**Background**

Refrigeration and plumbing fitters bend soft copper and aluminium tube on site, often on a ladder or in a ceiling with one hand steadying the tube. They need a one-handed tube bender that makes bends of up to 90 degrees. We make hand tools for the pipe trades and expect to sell 4,000 a year, as a middle-priced professional tool.

**Goals**

- The frame serves tube of 1/4, 5/16, 3/8, 1/2, 5/8, 3/4 and 7/8 inch outside diameter. The bending form for 7/8 inch is part of this job. Forms for the other sizes follow later and must fit the same frame.
- The hardest case is soft copper tube to ASTM B280, 22.2 mm outside with a 1.14 mm wall, bent through 90 degrees without kinks. Its centreline radius is at least three tube diameters and at most 100 mm.
- One hand does the bending, with no more than 400 N at the middle of the grip.
- A 90 degree bend in the largest tube takes about 10 seconds.
- The tube stays held when the hand relaxes. The fitter can let it go at any point, even under full load, with a pull of no more than 150 N.
- A mark shows when the largest tube has reached 90 degrees.
- Tube sizes are changed without tools.

**Constraints**

- Mass with one form fitted: at most 1.8 kg.
- Locked shut, with the form fitted, it goes into a case space of 400 x 300 x 90 mm.
- It works on damp, dusty building sites and lasts 10,000 full-size bends.
- Tooling has to pay for itself at this volume. Assembly is by hand at a bench, with simple presses and no special machines.

The designer's answer:

**What the tube asks for**

I start with the 7/8 inch tube, because it sets every load. Its plastic modulus is (22.2³ − 19.9³)/6, about 510 mm³. Copper bent this tightly flows at roughly 200 MPa, so the tube resists with about 102 Nm.

A pair of long handles would be the simplest bender. At 400 N, 102 Nm needs 255 mm of handle, and the hand would sweep a quarter circle of 400 mm. One hand cannot do that. A screw pushing a form needs a second hand to turn it, and at 1.5 mm pitch it takes over 40 turns. I choose a frame with an in-line handle, in which a squeezed lever steps a toothed bar forward. The bar pushes a grooved die, and the die pushes the tube between two supports on a crossbar.

The span of the supports decides the thrust. At 90 degrees each tube leg lies at 45 degrees. The lever between die and support is then √2 times the half span, less the bend radius and the tube's offset from the support's axis. With a 220 mm span, an 85.7 mm radius and a 21.7 mm offset, that is 48 mm. Each support carries 102/0.048 = 2.1 kN, and the bar pushes with √2 times that, 3 kN. At 180 mm the lever shrinks to 20 mm and the thrust passes 7 kN. A 100 mm bend radius at the 220 mm span costs 4.3 kN. So I keep 220 mm and 85.7 mm, which is 3.9 tube diameters.

**Supports for seven sizes**

A roller would press 2.1 kN into a short patch of soft tube. I use square blocks that swivel on posts, so that the groove stays flat on the leg. Over 33 mm of length and a 20 mm wide groove the pressure is about 3.2 MPa. Each large block has grooves for 3/4 and 7/8 inch on opposite sides. Each small block has four grooves for the smaller tubes, and 1/4 inch shares the 5/16 groove.

The small blocks stand 142 mm apart. On the same face as the large ones they would block the die, which is 148 mm wide. They therefore hang under the crossbar, and the fitter turns the crossbar over to use them. Their screw heads stand 3.75 mm above the crossbar and the die's rim passes at 4.5 mm, which leaves 0.75 mm with the bar level. Play in guide and socket can use that up when no tube carries the die, so before release the heads must sit lower, with thinner washers or flatter screws.

The crossbar is 25 x 6 mm. Beside the nose it sees 1.5 kN x 86 mm edgewise, 207 MPa, and 1.5 kN x 21 mm flatwise, 210 MPa, besides some 120 MPa of shear from twisting. Mild steel would bend at the sum, so it is 42CrMo4, laser cut, toughened and zinc plated. The posts are 12 mm headed bolt steel. At the flange 2.1 kN x 14.5 mm gives about 190 MPa.

One M8 wing screw clamps the crossbar into a seat across the nose. The thrust acts 24 mm above the strip's lower front edge, where the drafted seat wall holds it, and tips it about that edge, 12.5 mm from the screw. That is 72 Nm and about 5.8 kN, or 160 MPa in the thread.

**Three kilonewtons from one hand**

The drive pawl pushes the bar 13.4 mm above the lever's pin at the end of the stroke, and the hand pulls 150 mm behind the pin. The squeeze is 3,000 x 13.4/150 = 268 N before friction and the return spring. The pawl is a plunger in the lever's head, so it can follow the straight bar while the lever turns. From 15 degrees open to 2 degrees past level it moves about 3.8 mm. That feeds one 2.5 mm tooth and leaves some 1.2 mm for the holding pawl to drop in.

Two teeth a stroke would halve the time. They need about 6.2 mm of movement, hence a 22 mm arm and 440 N before friction. I put the hand's limit first and give up speed; whether the force stays within it is still to be tested.

The bar is 10 mm square 42CrMo4 with 48 saw teeth underneath. A pawl's tip bears on about 0.87 x 10 mm of tooth, near 350 MPa, so bar and pawls are hardened. The bar is sawn from drawn stock and milled with a plain tooth form. The drive pawl is turned. The holding pawl has a profile that would take much milling, so it is investment cast.

**Holding and letting go**

The holding pawl's tooth lies 20 mm ahead of its pin and about 11 mm above it. The tube's springback therefore lifts the pawl into the teeth instead of throwing it out. A leaf spring lifts it when there is no load.

Release must beat that load, so I give the lever a cam behind its head. At 21 degrees open the cam rests on a 45 degree finger of the holding pawl, which is the lever's working rest. Pulled on to 36 degrees, it tips the pawl about 5 degrees, and the tooth comes nearly 1 mm clear. The drive pawl's oblong hole stops it 14.2 mm from the pin. At 36 degrees that reaches 11.5 mm up, 1 mm short of the bar. The fitter then pushes the bar back by hand.

**The frame**

Milled from solid, each body would start as a 2.4 kg block of aluminium. At 4,000 a year I expect a pressure die casting tool to pay, though I haven't costed it, so body and lever are A380. The body is open below. The roofs and floors of the bar's guide alternate along its length, so the two halves of the tool form the tunnel without a long core. General walls are about 4 mm, and those beside the crossbar 6.5 mm. The seat's rear corner is in tension and is scooped out to a large radius. The body is powder coated and the lever painted.

The die is forged 6061-T6 with sunk faces to save weight, then milled and anodised. Its groove is 22.4 mm wide and runs through about 118 degrees, which leaves room for overbending. The blocks are glass-filled nylon, moulded with side slides.

I buy the screws, washers, 5 mm coiled pivot pins (rated 20 kN), the spring anchor and the ball plunger that holds the die. The springs are coiled or cut to order, and a bent wire loop keeps the lever shut.

**Putting it together**

The bar goes in with its ball plunger, then its stop screw. The holding pawl, its pin and the leaf spring follow. The lever, loaded with spring and drive pawl, goes in over the finger and gets its pin. Then come the anchor, return spring and wire loop. On the crossbar each post is screwed down, its block slipped on and its cap pressed in. The crossbar is clamped in the seat, and the die pushed on last.

**Against the brief**

- Tube sizes: met for the frame, with grooves for all seven. The 1/4 inch tube sits loosely in its shared groove, to be tested with its form.
- 90 degrees in 7/8 inch: met for travel. The die moves about 65 mm from first touch, and about 16 mm of feed remains in which the holding pawl still finds teeth. Freedom from kinks is to be tested.
- Radius: met, 85.7 mm against 67 to 100 mm.
- Squeeze: 268 N plus friction. I estimate up to 320 N if the whole load is there at take-up, and about 385 N with the hand at the middle of the handle, 125 mm behind the pin; to be tested against 400 N.
- Ten seconds: missed. 65 mm at 2.5 mm is about 26 strokes, some 20 seconds or more. Another lever ratio is no cure: two teeth a stroke take 3 kN x 5 mm, or 15 J, and 400 N over the 37 mm that the hand closes gives no more than that even without friction. My question to the buyer is whether the largest bend may take 20 seconds or more, so that the 400 N can stand.
- Holding: met, to within one tooth. Release under load: estimated at 100 to 115 N, to be tested.
- Angle mark: a tick on the bar meets a mark on the body 68 mm after first touch, 3 mm past the geometric 90 degrees for springback. To be calibrated. The next tick passes the same mark 4.5 mm earlier, so the right pair needs its size and angle beside it, which the model doesn't show yet.
- Size change without tools: met, by ball catch, wing screw and turning blocks.
- Mass: met as modelled, 1.55 kg. The overload device and the stronger nose and lever may add 0.25 kg, which would use up all that is left below 1.8 kg; to be checked once they are drawn.
- Case: met, about 340 x 266 x 75 mm with the blocks turned corner outward, in a space of 400 x 300 x 90 mm.
- Site use and 10,000 bends: to be tested. That is over 260,000 strokes.
- Bench assembly: met, with hand tools and a simple press for pins and caps.
- Price and payback of the tooling: not costed. Piece cost and tool prices must be worked out before any tool is ordered.

The weak spots are these. I estimate 145 MPa at the seat's rear corner, against a yield of 160. The edge of the lever's pin hole may lie at its fatigue limit. Nothing limits the force of two hands, which could make nose or lever yield. Die-cast A380 cracks with little warning, and on a ladder a nose or lever that snaps can cost the fitter his balance. Safety against overload is therefore missed. Before release the lever needs an overload device that still lets the fitter free the tube, and nose and lever must be strengthened to outlast it; the model that follows has neither. The device must hold at the 3 kN of the hardest bend, while the nose as drawn yields at about 3 kN x 160/145, or 3.3 kN. Still to be worked out are the force at which the device gives way, its scatter and its place in the lever, and from these the sections of nose and lever. The post flanges start to lift at an estimated 30 Nm, and the rated load is 38 Nm; they should tip only near 69 Nm. So the joint opens in every full-size bend: the screws need over a quarter more preload (38/30), from a higher torque or a larger size whose heads still clear the die, and their strength and fatigue have to be worked out. The grip opens to about 100 mm at rest and 87 mm at take-up, which is wide for a small hand; the lever's arm must come closer to the handle or be made shallower. The wing screw comes right out and can be lost, so it must be made captive in the nose, which isn't drawn yet.

design.py (build123d, millimetres) builds the pieces and their assembly, and ends with product, the parts list, where each made piece names the folder of its shop programs. Its other words: bodies: what moves as one, the first standing still; joins: how the copies of a body hold; joints: a tree, each at 0 in the pose drawn; after: joints that move first; holds_by: the pair that keeps a setting, or hand, or load; flexible: thin and springy; stops: copies that meet at the end of a range; followers: pushed along until they touch; springs: their two ends; order: each copy with the way it comes from, and how far; show: about six seconds of the product at work; stands: false if it is held, hung or bolted down; comes_out: pulls right out; in_place: wound, tied or threaded where it sits; yearly: how many are made in a year; spec: the ratings, loads, sizes and flows of such a product. Part 1 of 2:

FILE: design.py
import math
from functools import cache

from build123d import *

# Places are measured from the middle of the crossbar's top face; x runs along the bar toward the handle.

INCH = 25.4
AXIS_Z = 18  # height of bar, die groove and block grooves
GROOVE_PLAY = 0.2  # over the tube's outside diameter

# Ratchet bar
BAR, BAR_L = 10, 224
PITCH, TOOTH_LAND, RAMP, TEETH = 2.5, 0.4, 30, 48
TOOTH_H = (PITCH - TOOTH_LAND) * math.tan(math.radians(RAMP))
FIRST_TOOTH = 49  # from the tip
TICKS = [first + 4.5 * k for first in (113, 168) for k in range(3)]  # from the tip
TICK_DEPTH = 0.3
CATCH_AT, CATCH_SUNK, STOP_AT = 7.5, 0.15, 219  # M4 holes for ball catch and stop screw
BAR_UNDER = AXIS_Z - BAR / 2

# Die, for 7/8 inch outside diameter tube (ASTM B280)
BEND_R, DIE_GROOVE = 3.375 * INCH, 7 / 8 * INCH + GROOVE_PLAY
DIE_X, DIE_R, DIE_T, DIE_W, DIE_BACK = 114.5, 91.5, 27, 148, 38.5  # centre of the arc; the back lies ahead of it
RIM_R, FIELD_R, FIELD_T, LIP_R, HORN_R = 78, 73, 22, 1, 2
DIE_FACE = [(RIM_R, DIE_T / 2, 4), (FIELD_R, FIELD_T / 2, 5), (10, FIELD_T / 2)]  # raised rim and sunk field
SOCKET, SOCKET_DEPTH, SOCKET_RELIEF, SOCKET_LEAD = BAR + 0.2, 15, 4, 17
CATCH_HOLE, CATCH_DRILL = 2.1, 17.5  # through the lower wall and into the upper: a seat for the ball with either face up
RELIEF_AT = SOCKET / 2 - SOCKET_RELIEF / 3
BAR_TIP = DIE_X - DIE_BACK - SOCKET_DEPTH

# Crossbar, posts and blocks
CROSS_L, CROSS_W, CROSS_T, CROSS_END = 260, 25, 6, 4
LARGE_SPAN, SMALL_SPAN = 220, 142
POSTS = [way * span / 2 for span in (LARGE_SPAN, SMALL_SPAN) for way in (-1, 1)]
POST_D, POST_L, POST_ROOT_R = 12, 31, 1.5
FLANGE_D, FLANGE_T, HOLLOW_D, HOLLOW_DEPTH = 24, 3.5, 19, 0.2  # the post's foot; hollow, so that it bears on its rim
POST_HOLE, POST_SEAT_D, POST_SEAT_DEPTH = 5.5, 9, 2.9  # screw hole, and the counterbore for the spigot
SPIGOT_D, SPIGOT_L, POST_TAP, POST_DRILL = 8.9, 2.5, 9.5, 12.5
CAP_D, CAP_T = 14, 2
CAP_HOLE, CAP_HOLE_DEPTH, STEM_D, STEM_L = 6, 8, 6.08, 7  # the cap's knurled stem is pressed into the post
POST_SECTION = [(0, -SPIGOT_L), (SPIGOT_D / 2, -SPIGOT_L, 0.5), (SPIGOT_D / 2, HOLLOW_DEPTH), (HOLLOW_D / 2 - 0.5, HOLLOW_DEPTH), (HOLLOW_D / 2, 0), (FLANGE_D / 2, 0, 0.3),
                (FLANGE_D / 2, FLANGE_T, 0.5), (POST_D / 2, FLANGE_T, POST_ROOT_R), (POST_D / 2, POST_L, 0.5), (CAP_HOLE / 2, POST_L, 0.3),
                (CAP_HOLE / 2, POST_L - CAP_HOLE_DEPTH, 0.5), (0, POST_L - CAP_HOLE_DEPTH)]
CAP_SECTION = [(0, -STEM_L), (STEM_D / 2 - 0.3, -STEM_L), (STEM_D / 2, 1 - STEM_L), (STEM_D / 2, 0, 0.2), (CAP_D / 2, 0, 0.3), (CAP_D / 2, CAP_T, 0.5), (0, CAP_T)]
WASHER_D, WASHER_T = 12, 1
BLOCK, BLOCK_H, BLOCK_PLAY, BLOCK_R = 33, 31, 0.15, 1
SOLE_Z = FLANGE_T + BLOCK_PLAY  # a block's heights are measured from its sole
LARGE_SHOULDER, SMALL_SHOULDER, BLOCK_CROWN = 26, 28.5, 23
RECESS, RECESS_DEPTH, CORE_HOLE, CORE_HOLE_AT, CORE_HOLE_DEPTH = 22, 2, 4, 7.6, 4
LARGE_GROOVES = {0: (7 / 8, 6), 180: (3 / 4, 6.5)}  # side: tube in inches (ASTM B280), depth
SMALL_GROOVES = {0: (1 / 2, 5), 90: (5 / 16, 3), 180: (5 / 8, 5), 270: (3 / 8, 3.5)}  # the 5/16 groove takes 1/4 inch tube too
SIZE_FIELD, SIZE_FIELD_Z, SIZE_FIELD_DEPTH = (25, 4), 4, 0.3  # sunk beside each small groove
HUB_D, POCKET_DRAFT = 16.4, 0.6
CORE_SLOT, CORE_SLOT_DEPTH = 2.1, 8.5  # the recess is a millimetre wider and two of its edges go deeper, to core the thick upper lips from behind
LARGE_POCKETS = [(14, 28.5, 27.5, 9), (15.5, 28.5, 20, 9), (23, 28.5, 5, 2)]  # cored from the sole: length, width, depth, rib across
SMALL_POCKETS, SMALL_TOP_POCKETS = [(19.5, 22.5, 18.5, 8), (23, 28, 8, 2)], [(27, 27, 8.5, 2), (23, 23, 10.5, 3)]

# Body
DRAFT, CORE_DRAFT, WALL, EDGE_R = 1.5, 2, 4, 1.2
NOSE_WALL = 6.5  # the side walls under the crossbar
NOSE_X, CHEEK_X, TAIL_X = -20.5, 95, 316
PLAN = [(NOSE_X, 24.3), (14, 24.3), (CHEEK_X, 15.4), (TAIL_X, 13.3)]  # half widths at the lowest rim
RIM_Z, CHEEK_Z, BRIDGE_Z, HANDLE_Z = -26, 22.5, 28, 28.5
CHEEK_ROOT_R = 6  # where the nose meets the cheeks, under the die's back
RIM = [(132, RIM_Z, 15), (160, -15.5, 100), (217, 5.5, 70), (298, 6.5, 4), (303, 2.5, 4), (312, 2.5, 6), (320, 8, 0)]  # x, z, radius
BRIDGE_X, WINDOW_X, HANDLE_X, STEP_LEAN = 113.5, 165.5, 187, 12
CROWN = [(HANDLE_X - 3, HANDLE_Z, 4), (TAIL_X + 3, HANDLE_Z - 1.5, 7.5)]  # the handle's arched back: x, top, and its fall over 30 mm of width
LABEL_L, LABEL_W, LABEL_DEPTH = 43, 21.5, 0.8
INDEX_X, INDEX_Y = (103, 107, 174, 178), -9.5
SLOT_X, SLOT_Z, SLOT_L, SLOT_W = 134, 9.5, 28, 4.5
GUIDE = BAR + 0.5  # leaves room for the powder coat
FLOOR_Z, ROOF_Z = AXIS_Z - GUIDE / 2, AXIS_Z + GUIDE / 2
SEAT_W = CROSS_W + 0.6
SEAT_DECK, SEAT_RELIEF = 6.5, [(-8.2, 0, 1), (-3.4, -1.8, 6), (0, -0.15, 1)]  # under the crossbar; the seat's rear corner is in tension, and is scooped out
NOSE_RIB_X, NOSE_RIB_Y, NOSE_RIB_L, NOSE_RIB_W = 25, 7, 34, 4  # two ribs carry the beam's load on into the deck
WING_BOSS_Z, WING_BOSS_W, WING_HOLE, WING_POCKET, WING_POCKET_Y = -19.5, 18, 9, 8.5, 12  # a cored beam from wall to wall takes the wing screw
ANCHOR_X, ANCHOR_BOSS_Z, ANCHOR_DRILL, ANCHOR_HEAD_Z = 62, -12.5, 8, -20.2  # the pin is driven until it bottoms in its blind hole
LEAF_X, LEAF_Z, LEAF_TAP, LEAF_DRILL = 174.5, -5.8, 9, 12
OPEN_STOP_X, OPEN_STOP_Z, SHUT_STOP_Z = 108.75, -6.6, -7  # ribs that end the lever's swing
BAR_STOP_X, BAR_STOP_L = 303.5, 9  # rib in the tail that ends the bar's way back
PIN_D, PIN_HOLE = 5, 5.4  # ISO 8748 coiled pins are 5.15 to 5.35 when free: they grip the body's holes and clear those of lever and pawls
LEVER_PIN, HOLD_PIN, KEEPER_PIN = Vector(125, 0, 0.5), Vector(158.5, 0, 2.5), Vector(296, 0, 11)

# Lever, from its pin
HEAD_R, HEAD_W, HEAD_DROP, HEAD_TOP = 9, 18.5, 27, 11.5  # the head backs the drive pawl up to just under the teeth
HEAD = [(-HEAD_R, -HEAD_DROP, 3), (16, -HEAD_DROP, 3), (14, -11, 1), (HEAD_R, -10, 2.5), (HEAD_R, -4.1, 1), (14.2, 0.7, 13), (14.2, 7, 1), (6, HEAD_TOP, 8), (-HEAD_R, HEAD_TOP, HEAD_R)]  # with stock on the cam
CAM, CAM_R, CAM_FROM, CAM_TO, CAM_MILL = (-0.4, 7), 14, -41, 20, 6  # the release cam is an eccentric arc, milled square across
EYE, EYE_R, EYE_T, EYE_HOLE = (-12.5, -21), 4, 4, 3
BORE_D, BORE_DEPTH, SPRING_SEAT, SPRING_SEAT_D = 10, 16, 20, 6
ARM = [  # x, top, bottom, width
    (7, -10.5, -26.5, 18), (22, -10.3, -26.5, 18), (38, -10.3, -25.8, 18), (55, -9.7, -23.8, 18), (72, -8, -21, 18), (90, -6.5, -19.2, 17.5),
    (108, -6.5, -20, 18), (125, -7, -19, 18), (143, -9, -20, 17.5), (158, -11.2, -22, 17), (173, -14, -24.3, 21), (190, -17.5, -23.5, 20)]
ARM_L, ARM_TIP_W, ARM_R, ARM_FLOOR, TROUGH_W, TROUGH_LEAN = 185, 22, 3, 6, 4, 18
ROOT_POCKET, ROOT_WEB = (16, -18.5, 16, 7), 5  # x, z, length, height
CAM_CORE, CAM_CORE_D, CAM_WEB = (9, 4.5), 3, 11
SHUT, REST, RELEASE = -2, 21, 36  # lever angles: on its rib, with its cam on the holding pawl, and with both pawls clear

# Pawls and springs; teeth, pins, cam and the pawl's bore are greased at assembly
PAWL_D, PAWL_L, PAWL_STEP, PAWL_LAND, PAWL_SLOPE, PAWL_ROOT_R = 9.94, 27, 5, 0.6, 45, 1
PAWL_REACH, PAWL_STROKE, PAWL_POCKET, PAWL_POCKET_D = 14.2, 3, 7, 6
PAWL_TIP_Z = BAR_UNDER + TOOTH_H - PAWL_LAND * math.tan(math.radians(RAMP))
PAWL_OUT = LEVER_PIN.Z + PAWL_REACH - PAWL_TIP_Z
HOLD_W, HOLD_REACH, HOLD_TIP, HOLD_LIFT = 18, 20.3, PAWL_TIP_Z - HOLD_PIN.Z, 0.9
HOLD = [(-HOLD_REACH, HOLD_TIP), (PAWL_LAND - HOLD_REACH, HOLD_TIP), (-17.5, 9.5, 1), (-7, 9.5, 6), (5.5, 3.5, 5), (5.5, -5.5, 5),
        (-24, -7.8, 0.5), (-15.5, 0.7, 3), (-15.5, 5.7, 3), (-HOLD_REACH, 8.9, 1)]  # tooth, hub, finger with its 45 degree face for the cam, mouth
LEAF_T, LEAF_W, LEAF_ROOT, LEAF_L, LEAF_BEND, LEAF_BEND_R, LEAF_CORNER_R, LEAF_HOLE = 0.8, 17.5, 5.5, 34, 0.35, 8, 1.5, 4.5
PAWL_SPRING_D, PAWL_SPRING_WIRE, RETURN_D, RETURN_WIRE = 5.5, 0.5, 8, 1
PAWL_SPRING_FOOT = LEVER_PIN - (0, 0, SPRING_SEAT)
PAWL_SPRING_L = PAWL_TIP_Z - PAWL_L + PAWL_POCKET - PAWL_SPRING_FOOT.Z
RETURN_FROM, RETURN_TO = Vector(ANCHOR_X, 0, ANCHOR_HEAD_Z + 2), LEVER_PIN + (EYE[0], 0, EYE[1])
RETURN_L = (RETURN_TO - RETURN_FROM).length

# Keeper
WIRE, KEEPER_HOLE, KEEPER_DROP = 1.6, 2.3, 34
KEEPER_GAP, KEEPER_TOP, KEEPER_FOOT, KEEPER_TOP_R, KEEPER_FOOT_R = 17, 29.4, 26, 3.2, 5  # sprung inward: its upper bends rub on the body, and it stays where it is put
KEEPER_FORWARD, PARKED, KEEPER_OVER = -37, 90, 239  # angles at which it meets the lever, stands out behind the tail, and lies on the handle's back

ON_BASE = (Align.CENTER, Align.CENTER, Align.MIN)


def tan(degrees):
    return math.tan(math.radians(degrees))


def outline(corners):
    """A face through corners (u, v) or (u, v, radius)."""
    with BuildSketch() as sketch:
        Polygon(*[c[:2] for c in corners], align=None)
        for u, v, radius in (c for c in corners if len(c) > 2 and c[2]):
            fillet(sketch.vertices().sort_by_distance((u, v))[0], radius)
    face = sketch.face()
    return face if face.normal_at().Z > 0 else -face


def revolved(corners):
    """A solid of revolution about z, from corners (r, z) or (r, z, radius)."""
    return Solid.revolve(Plane.XZ * outline(corners), 360, Axis.Z)


def drilled(d, depth, tap=0, tap_depth=0):
    """A blind hole down from z = 0 with the drill's point, and its thread."""
    mouth = [(tap / 2, 0), (tap / 2, -tap_depth), (d / 2, -tap_depth)] if tap else [(d / 2, 0)]
    return revolved([(0, 0), *mouth, (d / 2, -depth), (0, -depth - d / 2 / tan(59))])


def across(corners):
    """A side view (x, z), drawn right across the body."""
    return Solid.extrude(Plane.XZ.offset(-60) * outline(corners), (0, -120, 0))


def frustum(*levels):
    """A block between two levels (z, x0, x1, width)."""
    return Solid.make_loft([Wire.make_polygon([(x0, -w / 2, z), (x1, -w / 2, z), (x1, w / 2, z), (x0, w / 2, z)]) for z, x0, x1, w in levels], ruled=True)


def sharp_edges(shape):
    """The edges at which two faces meet at an angle."""
    def sharp(edge):
        a, b = (face.normal_at(edge @ 0.5) for face in shape.faces() if edge in face.edges())
        return a.dot(b) < 0.99
    return shape.edges().filter_by(sharp)


def lean(z):
    """How far the faces of bridge and handle lean back from the cheeks at height z."""
    return (z - CHEEK_Z) * tan(STEP_LEAN)


def body_prism(draft, inset=0, nose_inset=0):
    """The body's plan, moved in and drawn upward."""
    side = [(min(max(x, NOSE_X + inset), TAIL_X - inset), y - (nose_inset if x < CHEEK_X else inset), r) for (x, y), r in zip(PLAN, (4, 30, 100, 5))]
    with BuildPart() as prism:
        with BuildSketch(Plane.XY.offset(RIM_Z - 1)):
            add(outline([(x, -y, r) for x, y, r in side] + side[::-1]))
        extrude(amount=HANDLE_Z + 3 - RIM_Z, taper=draft)
    return prism.part


def under_rim():
    """All that lies below the body's rim, which is the parting line."""
    return across([(NOSE_X - 50, RIM_Z), *RIM, (TAIL_X + 50, RIM[-1][1]), (TAIL_X + 50, RIM_Z - 50), (NOSE_X - 50, RIM_Z - 50)])


def body_channels():
    """The bar's way where it is open above: between the cheeks and in the window."""
    top = HANDLE_Z + 2
    wide = GUIDE + 2 * (top - FLOOR_Z) * tan(CORE_DRAFT)
    return [frustum((FLOOR_Z, x0 - lean(FLOOR_Z), x1 + lean(FLOOR_Z), GUIDE), (top, x0 - lean(top), x1 + lean(top), wide))
            for x0, x1 in ((CHEEK_X - 10, BRIDGE_X), (WINDOW_X, HANDLE_X))]


@cache
def body_room():
    """The hollow underside, and the bar's way where it is roofed."""
    low, deck, seat, step = lean(FLOOR_Z), FLOOR_Z - WALL, -CROSS_T - SEAT_DECK, CHEEK_X + WALL
    beam = [(-WING_BOSS_W / 2 - 0.5, seat, 2), (-WING_BOSS_W / 2, WING_BOSS_Z, 1.2), (WING_BOSS_W / 2, WING_BOSS_Z, 1.2), (WING_BOSS_W / 2 + 1, seat, 3)]
    ceiling = [(NOSE_X, RIM_Z - 2), (NOSE_X, seat), *beam, (SEAT_W / 2 + WALL, seat, 3), (SEAT_W / 2 + 3 * WALL, -WALL, 6), (step - 1, -WALL, 2), (step, deck, 2),
               (BRIDGE_X + low - 0.3, deck), (BRIDGE_X + low, FLOOR_Z), (BRIDGE_X + 5, ROOF_Z), (WINDOW_X - 5, ROOF_Z), (WINDOW_X - low, FLOOR_Z), (WINDOW_X - low + 0.3, deck),
               (HANDLE_X + low - 0.2, deck), (HANDLE_X + low, FLOOR_Z), (HANDLE_X + 5, ROOF_Z), (TAIL_X, ROOF_Z), (TAIL_X, RIM_Z - 2)]
    wide = GUIDE + 2 * GUIDE * tan(CORE_DRAFT)
    with BuildPart() as room:
        add(body_prism(CORE_DRAFT, WALL, NOSE_WALL))
        add(across(ceiling), mode=Mode.INTERSECT)
        fillet(sharp_edges(room.part).filter_by(lambda e: e.center().Z > RIM_Z and abs(e.center().Y) > 1), 1)
        for x0, x1 in ((BRIDGE_X, WINDOW_X), (HANDLE_X, HANDLE_X + 10)):
            add(frustum((FLOOR_Z, x0 + low, x1 - low, wide), (ROOF_Z, x0 + lean(ROOF_Z), x1 - lean(ROOF_Z), GUIDE)))
        with Locations((0, WING_POCKET_Y), (0, -WING_POCKET_Y)):
            add(revolved([(0, WING_BOSS_Z), (WING_POCKET / 2, WING_BOSS_Z), (WING_POCKET / 2 - 0.5, seat + 2.5, 2), (0, seat + 2.5)]))
    return room.part


def body_slot():
    """The oblong opening in the near wall."""
    with BuildPart() as slot:
        with BuildSketch(Plane.XZ.offset(GUIDE / 2 + 2)):
            with Locations((SLOT_X, SLOT_Z)):
                SlotOverall(SLOT_L - 0.5, SLOT_W - 0.5)
        extrude(amount=60, taper=-CORE_DRAFT)
    return slot.part


def hanging(length, width, z0, z1, radius):
    """A rib or boss that tapers down from z0 to z1, where it is length x width."""
    with BuildPart() as rib:
        with BuildSketch(Plane.XY.offset(z1)):
            Circle(radius) if length == width else RectangleRounded(length, width, radius)
        extrude(amount=z0 - z1, taper=-DRAFT)
    return rib.part


@cache
def body_casting():
    """The body without its round holes."""
    top, deck = HANDLE_Z + 1, FLOOR_Z - WALL
    back = [(NOSE_X - 5, RIM_Z - 2), (NOSE_X - 5, 0), (CHEEK_X - 1, 0, CHEEK_ROOT_R), (CHEEK_X, CHEEK_Z, 2), (BRIDGE_X, CHEEK_Z, 3), (BRIDGE_X + lean(BRIDGE_Z), BRIDGE_Z, 1.5),
            (WINDOW_X - lean(BRIDGE_Z), BRIDGE_Z, 1.5), (WINDOW_X, CHEEK_Z, 1.5), (HANDLE_X, CHEEK_Z, 1.5), (HANDLE_X + lean(top), top), (TAIL_X + 5, top), (TAIL_X + 5, RIM_Z - 2)]
    with BuildPart() as over_crown:
        for x, high, fall in CROWN:
            with BuildSketch(Plane.YZ.offset(x)):
                with BuildLine():
                    arch = ThreePointArc((-15, high - fall), (0, high), (15, high - fall))
                    Polyline(arch @ 1, (15, top + 5), (-15, top + 5), arch @ 0)
                make_face()
        loft(ruled=True)
    rib_end = NOSE_RIB_X + NOSE_RIB_L / 2 + 3
    nose_rib = Pos(NOSE_RIB_X) * hanging(NOSE_RIB_L, NOSE_RIB_W, 1 - WALL, WING_BOSS_Z + 1.5, 1.5) - across([(NOSE_RIB_X - 3, WING_BOSS_Z), (rib_end, WING_BOSS_Z), (rib_end, 0)])
    ribs = [
        *[Pos(Y=y) * nose_rib for y in (-NOSE_RIB_Y, NOSE_RIB_Y)],
        Pos(ANCHOR_X) * hanging(9, 9, 1 - WALL, ANCHOR_BOSS_Z, 4.5),
        Pos((CHEEK_X + 2 + OPEN_STOP_X) / 2) * hanging(OPEN_STOP_X - CHEEK_X - 2, 4, deck + 1, 0.7 - WALL, 1),
        Pos(OPEN_STOP_X) * hanging(3.5, 23, deck + 1, OPEN_STOP_Z, 1) - Pos(LEVER_PIN) * Rot(Y=RELEASE) * lever_head(30),
        Pos(BAR_STOP_X + BAR_STOP_L / 2) * hanging(BAR_STOP_L, 4, ROOF_Z + 1, AXIS_Z, 1),
        Pos(LEAF_X + 1.5) * hanging(12, 8, deck + 1, LEAF_Z, 2),
        Pos(LEAF_X + LEAF_ROOT + 2.2) * hanging(3.4, 23, deck + 1, SHUT_STOP_Z, 1)]
    with BuildPart() as body:
        add(body_prism(DRAFT))
        add(across(back), mode=Mode.INTERSECT)
        add(over_crown, mode=Mode.SUBTRACT)
        fillet(sharp_edges(body.part).filter_by(lambda e: e.center().Z > -1), EDGE_R)
        add([under_rim(), body_room(), *body_channels()], mode=Mode.SUBTRACT)
        add(ribs)
        add([body_slot(), body_slot().mirror(Plane.XZ)], mode=Mode.SUBTRACT)
        half, flare = SEAT_W / 2, 2 * CROSS_T * tan(CORE_DRAFT)
        add(across([(-half - flare, CROSS_T), (-half, -CROSS_T, 0.3), *[(half + x, z - CROSS_T, r) for x, z, r in SEAT_RELIEF], (half + flare, CROSS_T)]), mode=Mode.SUBTRACT)
        with BuildSketch(Plane.XY.offset(BRIDGE_Z)):  # label field
            with Locations(((BRIDGE_X + WINDOW_X) / 2, 0)):
                RectangleRounded(LABEL_L, LABEL_W, 1.5)
        extrude(amount=-LABEL_DEPTH, taper=30, mode=Mode.SUBTRACT)
        with BuildSketch(Plane.XY.offset(CHEEK_Z)):  # index marks for the bar's scale
            with Locations([(x, INDEX_Y) for x in INDEX_X]):
                Rectangle(1, 5)
        extrude(amount=-TICK_DEPTH, taper=20, mode=Mode.SUBTRACT)
    return body.part


def cross_hole(at, d):
    return Pos(at) * Rot(X=90) * Solid.make_cylinder(d / 2, 60, Plane.XY.offset(-30))

def make_body():
    holes = [cross_hole(LEVER_PIN, PIN_D), cross_hole(HOLD_PIN, PIN_D), cross_hole(KEEPER_PIN, KEEPER_HOLE),
             Pos(LEAF_X, 0, LEAF_Z) * Rot(X=180) * drilled(3.3, LEAF_DRILL, 4, LEAF_TAP),
             Pos(ANCHOR_X, 0, ANCHOR_BOSS_Z) * Rot(X=180) * drilled(GROOVED_PIN_D, ANCHOR_DRILL)]
    with BuildPart() as body:
        add(body_casting())
        add(holes, mode=Mode.SUBTRACT)
        Hole(WING_HOLE / 2)
    return body.part


def lever_head(width):
    with BuildPart() as head:
        with BuildSketch(Plane.XZ):
            add(outline(HEAD))
        extrude(amount=width / 2, both=True, taper=CORE_DRAFT)
    return head.part

def lever_trough():
    """The hollow along the arm's back; it runs out at both ends."""
    rows = [(x, bottom + ARM_FLOOR) for x, _, bottom, _ in ARM[2:-2]]
    with BuildPart() as trough:
        for x, floor in [(ARM[1][0], ARM[1][1] + 0.5), *rows, (ARM[-2][0], ARM[-2][1] + 0.5)]:
            with BuildSketch(Plane.YZ.offset(x)):
                wide = TROUGH_W / 2 + 40 * tan(TROUGH_LEAN)
                add(outline([(-TROUGH_W / 2, floor, 2), (TROUGH_W / 2, floor, 2), (wide, floor + 40), (-wide, floor + 40)]))
        loft()
    return trough.part


@cache
def lever_casting():
    """The lever without its pin hole, pawl bore and cam."""
    with BuildPart() as arm:
        for x, top, bottom, width in ARM:
            half, fall = width / 2, width / 2 * tan(3)
            with BuildSketch(Plane.YZ.offset(x)):
                add(outline([(0, bottom), (half, bottom + fall, ARM_R), (half, top - fall, 1.5), (0, top), (-half, top - fall, 1.5), (-half, bottom + fall, ARM_R)]))
        loft()
        with BuildSketch():
            SlotOverall(2 * ARM_L, ARM_TIP_W)
        extrude(amount=-40, mode=Mode.INTERSECT)
    with BuildPart() as pocket:  # root and cam are cored from both sides
        with BuildSketch(Plane.XZ.offset(ROOT_WEB / 2)):
            with Locations(ROOT_POCKET[:2]):
                RectangleRounded(*ROOT_POCKET[2:], 2.5)
        extrude(amount=HEAD_W, taper=-4)
        fillet(pocket.edges().group_by(Axis.Y)[-1], 1)
        with Locations(Plane.XZ.offset(CAM_WEB / 2) * Pos(*CAM_CORE)):
            add(revolved([(0, 0), (CAM_CORE_D / 2, 0, 1), (CAM_CORE_D / 2 + HEAD_W * tan(4), HEAD_W), (0, HEAD_W)]))
    with BuildPart() as lever:
        add(lever_head(HEAD_W))
        with BuildSketch(Plane.XZ):
            with Locations((EYE[0] + 2, EYE[1])):
                SlotCenterToCenter(4, 2 * EYE_R)
        extrude(amount=EYE_T / 2, both=True, taper=3)
        add(arm)
        add([pocket.part, pocket.part.mirror(Plane.XZ)], mode=Mode.SUBTRACT)
        add([lever_trough(), cross_hole((EYE[0], 0, EYE[1]), EYE_HOLE)], mode=Mode.SUBTRACT)
        add(Pos(KEEPER_PIN - LEVER_PIN) * cross_hole((0, 0, -KEEPER_DROP - 0.2), WIRE + 0.45), mode=Mode.SUBTRACT)  # notch for the keeper
    return lever.part


def make_lever():
    with BuildPart() as lever:
        add(lever_casting())
        add([cross_hole((0, 0, 0), PIN_HOLE), Pos(Z=HEAD_TOP) * drilled(BORE_D, HEAD_TOP + BORE_DEPTH)], mode=Mode.SUBTRACT)
        with BuildSketch(Plane.XY.offset(-SPRING_SEAT)):
            Circle(SPRING_SEAT_D / 2)
        extrude(amount=SPRING_SEAT - BORE_DEPTH, taper=-3, mode=Mode.SUBTRACT)
        with BuildSketch(Plane.XZ):
            with BuildLine(mode=Mode.PRIVATE):
                arc = CenterArc(CAM, CAM_R + CAM_MILL / 2, CAM_FROM, CAM_TO - CAM_FROM)
            SlotArc(arc, CAM_MILL)
        extrude(amount=HEAD_W, both=True, mode=Mode.SUBTRACT)
    return lever.part


def make_ratchet_bar():
    """From its tip along +x; the steep flanks face the handle."""
    with BuildPart() as bar:
        Box(BAR_L, BAR, BAR, align=(Align.MIN, Align.CENTER, Align.CENTER))
        with BuildSketch(Plane.XZ):
            with Locations([(FIRST_TOOTH + k * PITCH, -BAR / 2) for k in range(TEETH)]):
                Polygon((0, 0), (PITCH - TOOTH_LAND, 0), (0, TOOTH_H), align=None)
            with Locations([(x, BAR / 2) for x in TICKS]):
                Polygon((-TICK_DEPTH, 0), (0, -TICK_DEPTH), (TICK_DEPTH, 0), align=None)
        extrude(amount=BAR, both=True, mode=Mode.SUBTRACT)
        with Locations((CATCH_AT, 0), (STOP_AT, 0)):
            Hole(4 / 2)
    return bar.part


def make_die():
    """About the centre of its arc."""
    half = [(DIE_R, DIE_T / 2, LIP_R), *DIE_FACE]
    with BuildPart() as die:
        with BuildSketch(Plane.XZ) as section:
            add(outline([*half, *[(r, -z, *radius) for r, z, *radius in half[::-1]]]))
            with Locations((DIE_R, 0)):
                SlotCenterToCenter(2 * (DIE_R - BEND_R), DIE_GROOVE, mode=Mode.SUBTRACT)
            fillet(section.vertices().filter_by(lambda v: v.X > DIE_R - 0.01 and abs(v.Y) < DIE_GROOVE / 2 + 0.01), LIP_R)
        revolve(axis=Axis.Z)
        with BuildSketch():
            with Locations((-DIE_BACK, 0)):
                RectangleRounded(DIE_R, DIE_W, HORN_R, align=(Align.MAX, Align.CENTER))
        extrude(amount=DIE_T, both=True, mode=Mode.INTERSECT)
        back = Plane.YZ.offset(-DIE_BACK)
        with BuildSketch(back):
            Rectangle(SOCKET, SOCKET)
            with GridLocations(2 * RELIEF_AT, 2 * RELIEF_AT, 2, 2):
                Circle(SOCKET_RELIEF / 2)
        extrude(amount=-SOCKET_DEPTH, mode=Mode.SUBTRACT)
        with Locations(back):
            Cone(SOCKET_LEAD / 2 - 4, SOCKET_LEAD / 2, 4, align=(Align.CENTER, Align.CENTER, Align.MAX), mode=Mode.SUBTRACT)
        add(Pos(CATCH_AT - DIE_BACK - SOCKET_DEPTH, 0, -FIELD_T / 2) * Rot(X=180) * drilled(CATCH_HOLE, CATCH_DRILL), mode=Mode.SUBTRACT)
    return die.part


def make_crossbar():
    with BuildPart() as crossbar:
        with BuildSketch():
            with BuildLine():
                ends = [ThreePointArc((way * CROSS_W / 2, way * (CROSS_L / 2 - CROSS_END)), (0, way * CROSS_L / 2), (-way * CROSS_W / 2, way * (CROSS_L / 2 - CROSS_END))) for way in (1, -1)]
                Line(ends[0] @ 1, ends[1] @ 0)
                Line(ends[1] @ 1, ends[0] @ 0)
            make_face()
        extrude(amount=-CROSS_T)
        Hole(8 / 2)  # M8 right through, 0.75 d; the screw would break before this thread strips
        with Locations([(0, y) for y in POSTS]):
            Hole(POST_HOLE / 2)
        seat = drilled(POST_SEAT_D, POST_SEAT_DEPTH)
        add([Pos(Y=y) * seat for y in POSTS[:2]] + [Pos(0, y, -CROSS_T) * Rot(X=180) * seat for y in POSTS[2:]], mode=Mode.SUBTRACT)
    return crossbar.part


def make_post():
    """Its flange stands on z = 0."""
    with BuildPart() as post:
        add(revolved(POST_SECTION))
        add(Pos(Z=-SPIGOT_L) * Rot(X=180) * drilled(4.2, POST_DRILL, 5, POST_TAP), mode=Mode.SUBTRACT)
    return post.part


def make_post_cap():
    """Its head bears on z = 0."""
    with BuildPart() as cap:
        add(revolved(CAP_SECTION))
    return cap.part


def block_pockets(hub, pockets):
    """Pairs of pockets round a hub, drawn up from z = 0."""
    with BuildPart() as cores:
        for length, width, depth, rib in pockets:
            with BuildSketch():
                with Locations((0, (width + rib) / 4), (0, -(width + rib) / 4)):
                    RectangleRounded(length, (width - rib) / 2, 1)
            extrude(amount=depth, taper=POCKET_DRAFT)
        Cone(hub / 2, hub / 2 + BLOCK_H * tan(POCKET_DRAFT), BLOCK_H, align=ON_BASE, mode=Mode.SUBTRACT)
    return cores.part


def block_hollows(large):
    """What the mould's upper and lower cores leave free in a block."""
    waist, floor, ledge = AXIS_Z - SOLE_Z, BLOCK_H - RECESS_DEPTH, POST_L - SOLE_Z - BLOCK_PLAY
    bore, head = POST_D / 2 + 0.15, CAP_D / 2 + 0.3
    with BuildPart() as upper:
        add(revolved([(0, waist), (bore, waist), (bore + 0.15, ledge), (head, ledge), (head + 0.1, floor), (0, floor)]))
        with BuildSketch(Plane.XY.offset(BLOCK_H)):
            RectangleRounded(RECESS, RECESS, 1)
        extrude(amount=-RECESS_DEPTH, taper=1)
        if large:
            with BuildSketch(Plane.XY.offset(floor)):
                with Locations((CORE_HOLE_AT, -CORE_HOLE_AT), (-CORE_HOLE_AT, CORE_HOLE_AT)):
                    Circle(CORE_HOLE / 2)
            extrude(amount=-CORE_HOLE_DEPTH, taper=3)
            with BuildSketch(Plane.XY.offset(BLOCK_H)):
                RectangleRounded(RECESS, RECESS, 1)
                Rectangle(RECESS - 2 * CORE_SLOT, RECESS, mode=Mode.SUBTRACT)
            extrude(amount=-CORE_SLOT_DEPTH, taper=1)
        else:
            add(Pos(Z=BLOCK_H) * Rot(X=180) * block_pockets(HUB_D + 2, SMALL_TOP_POCKETS))
    with BuildPart() as lower:
        add(block_pockets(HUB_D, LARGE_POCKETS if large else SMALL_POCKETS))
        add(revolved([(0, 0), (bore + 1.1, 0), (bore + 0.15, 1), (bore, waist), (0, waist)]))
    return upper.part, lower.part


def make_block(large):
    with BuildPart() as block:
        for z, side in ((0, BLOCK), (LARGE_SHOULDER if large else SMALL_SHOULDER, BLOCK), (BLOCK_H, BLOCK_CROWN)):
            with BuildSketch(Plane.XY.offset(z)):
                Rectangle(side, side)
        loft(ruled=True)
        fillet(block.edges().filter_by(lambda e: round(e.center().Z, 1) not in (0, BLOCK_H)), BLOCK_R)
        for angle, (inches, depth) in (LARGE_GROOVES if large else SMALL_GROOVES).items():
            radius = (inches * INCH + GROOVE_PLAY) / 2
            add(Rot(Z=angle) * cross_hole((BLOCK / 2 - depth + radius, 0, AXIS_Z - SOLE_Z), 2 * radius), mode=Mode.SUBTRACT)
            if not large:
                with BuildSketch(Plane(Rot(Z=angle) * Plane.YZ.offset(BLOCK / 2).location)):
                    with Locations((0, SIZE_FIELD_Z)):
                        RectangleRounded(*SIZE_FIELD, 1)
                extrude(amount=-SIZE_FIELD_DEPTH, taper=20, mode=Mode.SUBTRACT)
        add(block_hollows(large), mode=Mode.SUBTRACT)
    return block.part


def make_large_block():
    return make_block(large=True)


def make_small_block():
    return make_block(large=False)


def make_drive_pawl():
    """Its tip lies at the origin, and pushes toward -x."""
    radius = PAWL_D / 2
    with BuildPart() as pawl:
        add(revolved([(0, 0), (radius, 0), (radius, 0.5 - PAWL_L), (radius - 0.5, -PAWL_L), (PAWL_POCKET_D / 2, -PAWL_L), (PAWL_POCKET_D / 2, PAWL_POCKET - PAWL_L), (0, PAWL_POCKET - PAWL_L)]))
        with BuildSketch(Plane.XZ):
            add(outline([(0, 0), (0, -PAWL_STEP, PAWL_ROOT_R), (-PAWL_D, -PAWL_STEP), (-PAWL_D, 0)]))
            add(outline([(PAWL_LAND, 0), (PAWL_LAND + PAWL_D, -PAWL_D * tan(PAWL_SLOPE)), (PAWL_LAND + PAWL_D, 0)]))
            with Locations((0, PAWL_STROKE / 2 - PAWL_REACH)):
                SlotCenterToCenter(PAWL_STROKE, PIN_HOLE, rotation=90)
        extrude(amount=PAWL_D, both=True, mode=Mode.SUBTRACT)
    return pawl.part


def make_holding_pawl():
    """About its pin, as it lies when fully seated."""
    with BuildPart() as pawl:
        with BuildSketch(Plane.XZ):
            add(outline(HOLD))
            Circle(PIN_HOLE / 2, mode=Mode.SUBTRACT)
        extrude(amount=HOLD_W / 2, both=True)
    return pawl.part


def make_leaf_spring():
    """As fitted; its screw hole lies at the origin, its upper face on z = 0."""
    tip = (-LEAF_ROOT - LEAF_L, LEAF_L * tan(LEAF_BEND))
    with BuildPart() as leaf:
        with BuildSketch(Plane.XZ):
            add(outline([(LEAF_ROOT, 0), (-LEAF_ROOT, 0, LEAF_BEND_R), tip, (tip[0], tip[1] - LEAF_T), (-LEAF_ROOT, -LEAF_T, LEAF_BEND_R + LEAF_T), (LEAF_ROOT, -LEAF_T)]))
        extrude(amount=LEAF_W / 2, both=True)
        fillet(leaf.edges().filter_by(Axis.Z).filter_by(lambda e: e.center().X > 0 or e.center().X < tip[0] + 1), LEAF_CORNER_R)
        Hole(LEAF_HOLE / 2)
    return leaf.part


def ring(outer, wall, length):
    with BuildPart() as tube:
        Cylinder(outer / 2, length, align=ON_BASE)
        Hole(outer / 2 - wall)
    return tube.part


def make_pawl_spring():
    return ring(PAWL_SPRING_D, PAWL_SPRING_WIRE, PAWL_SPRING_L)


def make_return_spring():
    return ring(RETURN_D, RETURN_WIRE, RETURN_L)


def make_keeper():
    """Its two ends lie on the y axis."""
    half = [(0, KEEPER_GAP / 2, 0), (0, KEEPER_TOP / 2, 0), (0, KEEPER_FOOT / 2, -KEEPER_DROP)]
    with BuildPart() as keeper:
        with BuildLine():
            FilletPolyline(*half, *[(x, -y, z) for x, y, z in half[::-1]], radius=[KEEPER_TOP_R, KEEPER_FOOT_R, KEEPER_FOOT_R, KEEPER_TOP_R])
        with BuildSketch(Plane.XZ.offset(-KEEPER_GAP / 2)):
            Circle(WIRE / 2)
        sweep()
    return keeper.part


def make_screw(d, length, head_d, head_h, key, button=True):
    """ISO 7380 button head or ISO 4762 cap screw."""
    with BuildPart() as screw:
        with BuildSketch(Plane.XZ):
            with BuildLine():
                side = Polyline((0, head_h), (0, -length), (0.38 * d, -length), (d / 2, 0.12 * d - length), (d / 2, 0), (head_d / 2, 0), (head_d / 2, head_h * (0.15 if button else 0.9)))
                rim = (head_d * (0.2 if button else 0.45), head_h)
                RadiusArc(side @ 1, rim, -0.6 * head_d)
                Line(rim, side @ 0)
            make_face()
        revolve(axis=Axis.Z)
        with BuildSketch(Plane.XY.offset(head_h)):
            RegularPolygon(key / 2, 6, major_radius=False)
        extrude(amount=-0.55 * head_h, mode=Mode.SUBTRACT)
    return screw.part


def make_washer():
    return ring(WASHER_D, (WASHER_D - 5.3) / 2, WASHER_T)


# Wing screw, pivot pin, spring anchor and ball catch, to their data sheets
WING_D, WING_PITCH, WING_L = 8, 1.25, 20


def make_wing_screw():
    """DIN 316 M8 x 20."""
    with BuildPart() as screw:
        Cone(8, 6.25, 10, align=ON_BASE)
        with BuildSketch(Plane.XZ):
            add(outline([(0, 2), (5, 2), (19.5, 9, 5.5), (19.5, 20, 5.5), (8, 20, 5.5), (4, 9), (0, 9)]))
            mirror(about=Plane.YZ)
        extrude(amount=2, both=True)
        add(revolved([(0, 0), (WING_D / 2, 0), (WING_D / 2, 0.75 - WING_L), (WING_D / 2 - 0.75, -WING_L), (0, -WING_L)]))
    return screw.part


PIN_L, PIN_BORE, PIN_SWELL, PIN_GRIP = 28, 2.5, 5.2, 4.2


def make_pivot_pin():
    """ISO 8748 5 x 28 as fitted: the walls squeeze its ends, and it swells between them."""
    end = PIN_L / 2
    half = [(PIN_BORE / 2, end), (PIN_D / 2 - 0.3, end), (PIN_D / 2, end - 1), (PIN_D / 2, end - PIN_GRIP), (PIN_SWELL / 2, end - PIN_GRIP - 1.5)]
    with BuildPart() as pin:
        add(revolved(half + [(r, -z) for r, z in half[::-1]]))
    return pin.part


GROOVED_PIN_D = 4  # shank and drilled hole
GROOVED_PIN_L = 16  # length under the head
GROOVED_PIN_OVER = 4.25  # diameter over the ridges beside the grooves, before it is driven
GROOVED_PIN_DK = 7  # head diameter
GROOVED_PIN_K = 2.4  # head height
GROOVED_PIN_C = 1.2  # length of the tapered tip


def make_grooved_pin_pin():
    with BuildPart() as pin:
        with BuildSketch():
            Circle(GROOVED_PIN_D / 2)
            for side in (-17, 17):  # a ridge stands up on both sides of each groove
                with PolarLocations(GROOVED_PIN_OVER / 2 - 0.07 * GROOVED_PIN_D, 3, start_angle=side - 90):
                    Circle(0.07 * GROOVED_PIN_D)
            with PolarLocations(GROOVED_PIN_D / 2, 3, start_angle=-90):
                Rectangle(0.2 * GROOVED_PIN_D, 0.2 * GROOVED_PIN_D, rotation=45, mode=Mode.SUBTRACT)
        extrude(amount=-(GROOVED_PIN_L - GROOVED_PIN_C))
        with Locations((0, 0, -GROOVED_PIN_L + GROOVED_PIN_C / 2)):
            Cone(0.38 * GROOVED_PIN_D, 0.49 * GROOVED_PIN_D, GROOVED_PIN_C)
        with BuildSketch(Plane.XZ):
            with BuildLine():
                TangentArc((0, GROOVED_PIN_K), (GROOVED_PIN_DK / 2, 0), tangent=(1, 0))
                Polyline((GROOVED_PIN_DK / 2, 0), (0, 0), (0, GROOVED_PIN_K))
            make_face()
        revolve(axis=Axis.Z)
    return pin.part


BALL_PLUNGER_D = 4  # thread, M
BALL_PLUNGER_L = 9  # body length, without the nose
BALL_PLUNGER_NOSE = 2.5  # ball diameter
BALL_PLUNGER_S = 0.8  # stroke; the nose stands out as far
BALL_PLUNGER_SLOT = 0.6  # screwdriver slot's width; 0 with a hexagon socket
BALL_PLUNGER_HEX = 0  # hexagon socket across flats; 0 with a slot
BALL_PLUNGER_DEEP = 0.7  # depth of the slot or socket


def make_ball_plunger_body():
    r = BALL_PLUNGER_NOSE / 2
    lip = 0.12 * r
    mouth = math.sqrt(r * r - max(0, r - BALL_PLUNGER_S - lip) ** 2) + 0.02
    with BuildPart() as body:
        with Locations((0, 0, -BALL_PLUNGER_L / 2)):
            Cylinder(BALL_PLUNGER_D / 2, BALL_PLUNGER_L)
        chamfer(body.edges().filter_by(GeomType.CIRCLE), 0.08 * BALL_PLUNGER_D)
        with Locations((0, 0, -lip / 2)):
            Cylinder(mouth, lip, mode=Mode.SUBTRACT)  # rolled in, keeps the ball
        with Locations((0, 0, -lip - 0.3 * BALL_PLUNGER_L)):
            Cylinder(r + 0.05, 0.6 * BALL_PLUNGER_L, mode=Mode.SUBTRACT)  # room for the spring
        if BALL_PLUNGER_SLOT:
            with Locations((0, 0, BALL_PLUNGER_DEEP / 2 - BALL_PLUNGER_L)):
                Box(2 * BALL_PLUNGER_D, BALL_PLUNGER_SLOT, BALL_PLUNGER_DEEP, mode=Mode.SUBTRACT)
        else:
            with BuildSketch(Plane.XY.offset(-BALL_PLUNGER_L)):
                RegularPolygon(BALL_PLUNGER_HEX / 2, 6, major_radius=False)
            extrude(amount=BALL_PLUNGER_DEEP, mode=Mode.SUBTRACT)
    return body.part


def make_ball_plunger_ball():
    with BuildPart() as ball:
        with Locations((0, 0, BALL_PLUNGER_S - BALL_PLUNGER_NOSE / 2)):
            Sphere(BALL_PLUNGER_NOSE / 2)
    return ball.part

if __name__ == "__main__":
    base = Pos(Z=CROSS_T + SOLE_Z + BLOCK_H)
    over, side_on = Rot(X=180), Rot(X=90)
    uppers = [base * Pos(Y=y) for y in POSTS[:2]]
    lowers = [base * Pos(0, y, -CROSS_T) * over for y in POSTS[2:]]
    catch = base * Pos(BAR_TIP + CATCH_AT, 0, BAR_UNDER + CATCH_SUNK) * over
    post, cap, washer, post_screw, pin = make_post(), make_post_cap(), make_washer(), make_screw(5, 12, 9.5, 2.75, 3), make_pivot_pin()
    large_block, small_block = make_large_block(), make_small_block()
    assembly = Compound(children=[
        base * make_body(),  # Body-1
        base * Pos(LEVER_PIN) * make_lever(),  # Lever-1
        base * Pos(BAR_TIP, 0, AXIS_Z) * make_ratchet_bar(),  # Ratchet bar-1
        base * Pos(DIE_X, 0, AXIS_Z) * make_die(),  # Die-1
        base * make_crossbar(),  # Crossbar-1
        *[place * Pos(Z=SOLE_Z) * large_block for place in uppers],  # Large block
        *[place * Pos(Z=SOLE_Z) * small_block for place in lowers],  # Small block
        *[place * post for place in uppers + lowers],  # Block post
        *[place * Pos(Z=POST_L) * cap for place in uppers + lowers],  # Post cap
        *[place * Pos(Z=-CROSS_T) * over * washer for place in uppers + lowers],  # Washer
        *[place * Pos(Z=-CROSS_T - WASHER_T) * over * post_screw for place in uppers + lowers],  # Post screw with thread lock
        base * Pos(Z=WING_BOSS_Z) * Rot(Z=-45) * over * make_wing_screw(),  # Wing screw-1
        base * Pos(LEVER_PIN.X, 0, PAWL_TIP_Z) * make_drive_pawl(),  # Drive pawl-1
        base * Pos(PAWL_SPRING_FOOT) * make_pawl_spring(),  # Pawl spring-1
        base * Pos(HOLD_PIN) * Rot(Y=-HOLD_LIFT) * make_holding_pawl(),  # Holding pawl-1
        base * Pos(LEAF_X, 0, LEAF_Z) * make_leaf_spring(),  # Leaf spring-1
        base * Pos(LEAF_X, 0, LEAF_Z - LEAF_T) * over * make_screw(4, 8, 7.6, 2.2, 2.5),  # Leaf screw with thread lock-1
        *[base * Pos(at) * side_on * pin for at in (LEVER_PIN, HOLD_PIN)],  # Pivot pin
        base * Pos(ANCHOR_X, 0, ANCHOR_HEAD_Z) * over * make_grooved_pin_pin(),  # Spring anchor-1
        base * Plane(RETURN_FROM, z_dir=RETURN_TO - RETURN_FROM).location * make_return_spring(),  # Return spring-1
        base * Pos(BAR_TIP + STOP_AT, 0, BAR_UNDER) * over * make_screw(4, 8, 7, 4, 3, button=False),  # Stop screw with thread lock-1
        catch * make_ball_plunger_body(),  # Catch sleeve with thread lock-1
        catch * make_ball_plunger_ball(),  # Catch ball-1
        base * Pos(KEEPER_PIN) * make_keeper(),  # Keeper-1
    ])


def at(*point):
    """A place on the tool, measured from the floor."""
    return list(Vector(*point) + (0, 0, CROSS_T + SOLE_Z + BLOCK_H))


X, Y, Z = [1, 0, 0], [0, 1, 0], [0, 0, 1]
FRONT, NEAR, BELOW = [-1, 0, 0], [0, -1, 0], [0, 0, -1]
BLOCKS = ["Large block-1", "Large block-2", "Small block-1", "Small block-2"]
BACK_TRAVEL = BAR_STOP_X - BAR / 2 * tan(DRAFT) - BAR_TIP - BAR_L
FORWARD_TRAVEL = BAR_TIP + STOP_AT - 7 / 2 - HANDLE_X - lean(FLOOR_Z)
HELD = (BAR_TIP + FIRST_TOOTH - HOLD_PIN.X + HOLD_REACH) % PITCH  # the first feed at which a tooth lies on the holding pawl
TAKE_UP, OVERRUN = 15, 1.2  # the lever's angle when the drive pawl meets its tooth, and how far a full squeeze pushes past the catch
UNSCREWED = 360 * WING_L / WING_PITCH
THRUST, GRIP = 3000, 300  # newtons on the tube and on the lever, at the end of a 90 degree bend in 7/8 inch soft copper
CATCH = "ball plunger M4 x 9, slot, steel, 4 to 9 N"

product = {
    "name": "Ratcheting tube bender",
    "yearly": 4000,
    "stands": False,
    "pieces": {
        "Body": {"folder": "body", "material": "aluminium A380", "finish": "#1c1c1e paint"},
        "Lever": {"folder": "lever", "material": "aluminium A380", "finish": "#b4b8bc paint"},
        "Ratchet bar": {"folder": "ratchet_bar", "material": "alloy steel 42CrMo4", "finish": "zinc steel"},
        "Die": {"folder": "die", "material": "aluminium 6061-T6", "finish": "#7a2a8c anodised aluminium"},
        "Crossbar": {"folder": "crossbar", "material": "alloy steel 42CrMo4", "finish": "zinc steel"},
        "Large block": {"folder": "large_block", "material": "PA6-GF30", "finish": "#262628 plastic"},
        "Small block": {"folder": "small_block", "material": "PA6-GF30", "finish": "#262628 plastic"},
        "Block post": {"folder": "block_post", "material": "bolt steel 23MnB4", "finish": "blackened steel"},
        "Post cap": {"folder": "post_cap", "material": "cold-heading steel C10C", "finish": "blackened steel"},
        "Drive pawl": {"folder": "drive_pawl", "material": "alloy steel 42CrMo4", "finish": "blackened steel"},
        "Holding pawl": {"folder": "holding_pawl", "material": "alloy steel 42CrMo4", "finish": "blackened steel"},
        "Leaf spring": {"folder": "leaf_spring", "material": "spring steel", "finish": "blackened steel", "flexible": True},
        "Pawl spring": {"folder": "pawl_spring", "material": "spring steel"},
        "Return spring": {"folder": "return_spring", "material": "spring steel"},
        "Keeper": {"folder": "keeper", "material": "stainless spring steel 301", "finish": "stainless steel"},
        "Washer": {"bought": "plain washer M5, 5.3 x 12 x 1, NF E 25-514 M", "material": "mild steel", "finish": "zinc steel", "grams": 0.7},
        "Post screw with thread lock": {"bought": "ISO7380 M5x12", "finish": "blackened steel"},
        "Leaf screw with thread lock": {"bought": "ISO7380 M4x8"},
        "Stop screw with thread lock": {"bought": "ISO4762 M4x8"},
        "Wing screw": {"bought": "wing screw M8 x 20, DIN 316, zinc steel", "material": "malleable iron and steel 4.6", "finish": "zinc steel", "grams": 27,
                       "threads": [{"male": True, "d": WING_D, "pitch": WING_PITCH, "from": [0, 0, -WING_L], "to": [0, 0, 0]}]},
        "Pivot pin": {"bought": "coiled spring pin ISO 8748 5 x 28, heavy duty, 20 kN", "material": "spring steel", "finish": "zinc steel", "grams": 3},
        "Spring anchor": {"bought": "grooved pin 4 x 16, round head, steel, ISO 8746", "material": "mild steel", "finish": "zinc steel", "grams": 2},
        "Catch sleeve with thread lock": {"bought": CATCH, "material": "mild steel", "finish": "blackened steel", "grams": 0.67,
                                          "threads": [{"male": True, "d": BALL_PLUNGER_D, "pitch": 0.7, "from": [0, 0, -BALL_PLUNGER_L], "to": [0, 0, 0]}]},
        "Catch ball": {"bought": CATCH, "material": "hardened steel", "finish": "hardened steel", "grams": 0.064},
    },
    "bodies": {
        "frame": ["Body-1"],
        "lever": ["Lever-1"],
        "drive pawl": ["Drive pawl-1"],
        "holding pawl": ["Holding pawl-1"],
        "bar": ["Ratchet bar-1", "Stop screw with thread lock-1", "Catch sleeve with thread lock-1"],
        "catch ball": ["Catch ball-1"],
        "die": ["Die-1"],
        "keeper": ["Keeper-1"],
        "wing screw": ["Wing screw-1"],
        "crossbar": ["Crossbar-1", *[f"{piece}-{k}" for piece in ("Block post", "Post cap", "Washer", "Post screw with thread lock") for k in range(1, 5)]],
        **{block: [block] for block in BLOCKS},
    },
    "joins": [["Pivot pin-1", "Body-1", "press"], ["Pivot pin-2", "Body-1", "press"], ["Spring anchor-1", "Body-1", "press"],
              *[[f"Post cap-{k}", f"Block post-{k}", "press"] for k in range(1, 5)]],
    "joints": [
        {"name": "keeper", "type": "hinge", "on": "frame", "moves": "keeper", "at": at(KEEPER_PIN), "axis": NEAR, "range": [KEEPER_FORWARD, KEEPER_OVER], "after": {"lever": SHUT},
         "holds_by": ["Keeper-1", "Body-1"]},
        {"name": "lever", "type": "hinge", "on": "frame", "moves": "lever", "at": at(LEVER_PIN), "axis": Y, "range": [SHUT, RELEASE], "after": {"keeper": PARKED}},
        {"name": "drive pawl", "type": "slide", "on": "lever", "moves": "drive pawl", "at": at(LEVER_PIN), "axis": Z, "range": [PAWL_OUT - PAWL_STROKE, PAWL_OUT]},
        {"name": "holding pawl", "type": "hinge", "on": "frame", "moves": "holding pawl", "at": at(HOLD_PIN), "axis": Y, "range": [-5.7, HOLD_LIFT]},
        {"name": "feed", "type": "slide", "on": "frame", "moves": "bar", "at": at(BRIDGE_X, 0, AXIS_Z), "axis": FRONT, "range": [-BACK_TRAVEL, FORWARD_TRAVEL],
         "holds_by": ["Holding pawl-1", "Ratchet bar-1"]},
        {"name": "catch ball", "type": "slide", "on": "bar", "moves": "catch ball", "at": at(BAR_TIP + CATCH_AT, 0, BAR_UNDER), "axis": Z, "range": [0, BALL_PLUNGER_S]},
        {"name": "die", "type": "slide", "on": "bar", "moves": "die", "at": at(BAR_TIP, 0, AXIS_Z), "axis": FRONT, "range": [0, SOCKET_DEPTH + 1], "comes_out": True,
         "holds_by": ["Catch ball-1", "Die-1"]},
        {"name": "crossbar", "type": "slide", "on": "frame", "moves": "crossbar", "at": at(0, 0, 0), "axis": Z, "range": [0, 70], "comes_out": True,
         "after": {"wing screw": UNSCREWED}, "holds_by": ["Wing screw-1", "Body-1"]},
        {"name": "wing screw", "type": "screw", "on": "crossbar", "moves": "wing screw", "at": at(0, 0, WING_BOSS_Z), "axis": BELOW, "pitch": WING_PITCH,
         "range": [0, UNSCREWED], "comes_out": True},
        *[{"name": f"swivel {k + 1}", "type": "hinge", "on": "crossbar", "moves": block, "at": at(0, y, 0), "axis": Z} for k, (block, y) in enumerate(zip(BLOCKS, POSTS))],
    ],
    "stops": [
        {"joint": "keeper", "at": KEEPER_OVER, "between": ["Keeper-1", "Body-1"]},
        {"joint": "lever", "at": SHUT, "between": ["Lever-1", "Body-1"]},
        {"joint": "lever", "at": RELEASE, "between": ["Lever-1", "Body-1"]},
        {"joint": "feed", "at": -BACK_TRAVEL, "between": ["Ratchet bar-1", "Body-1"]},
        {"joint": "feed", "at": FORWARD_TRAVEL, "between": ["Stop screw with thread lock-1", "Body-1"]},
    ],
    "followers": [
        {"joint": "drive pawl", "between": ["Drive pawl-1", "Ratchet bar-1"], "toward": 1},
        {"joint": "holding pawl", "between": ["Holding pawl-1", "Ratchet bar-1", "Lever-1"], "toward": 1},
        {"joint": "catch ball", "between": ["Catch ball-1", "Die-1"], "toward": -1},
    ],
    "springs": [
        {"copy": "Pawl spring-1", "from": ["lever", at(PAWL_SPRING_FOOT)], "to": ["drive pawl", at(PAWL_SPRING_FOOT + (0, 0, PAWL_SPRING_L))]},
        {"copy": "Return spring-1", "from": ["frame", at(RETURN_FROM)], "to": ["lever", at(RETURN_TO)]},
        {"copy": "Leaf spring-1", "from": ["frame", at(LEAF_X, 0, LEAF_Z)], "to": ["holding pawl", at(HOLD_PIN + (-22.3, 0, -8))]},
    ],
    "spec": {
        "size": [336, 260, 75],
        "grams": 1550,
        "loads": [{"joint": "lever", "newtons": GRIP},
                  {"on": "Die-1", "newtons": THRUST, "way": X, "at": at(DIE_X - BEND_R + DIE_GROOVE / 2, 0, AXIS_Z)},
                  *[{"on": block, "newtons": round(THRUST / math.sqrt(2)), "way": [-1, way, 0], "at": at(0, y, AXIS_Z)} for block, y, way in zip(BLOCKS, POSTS, (-1, 1))]],
    },
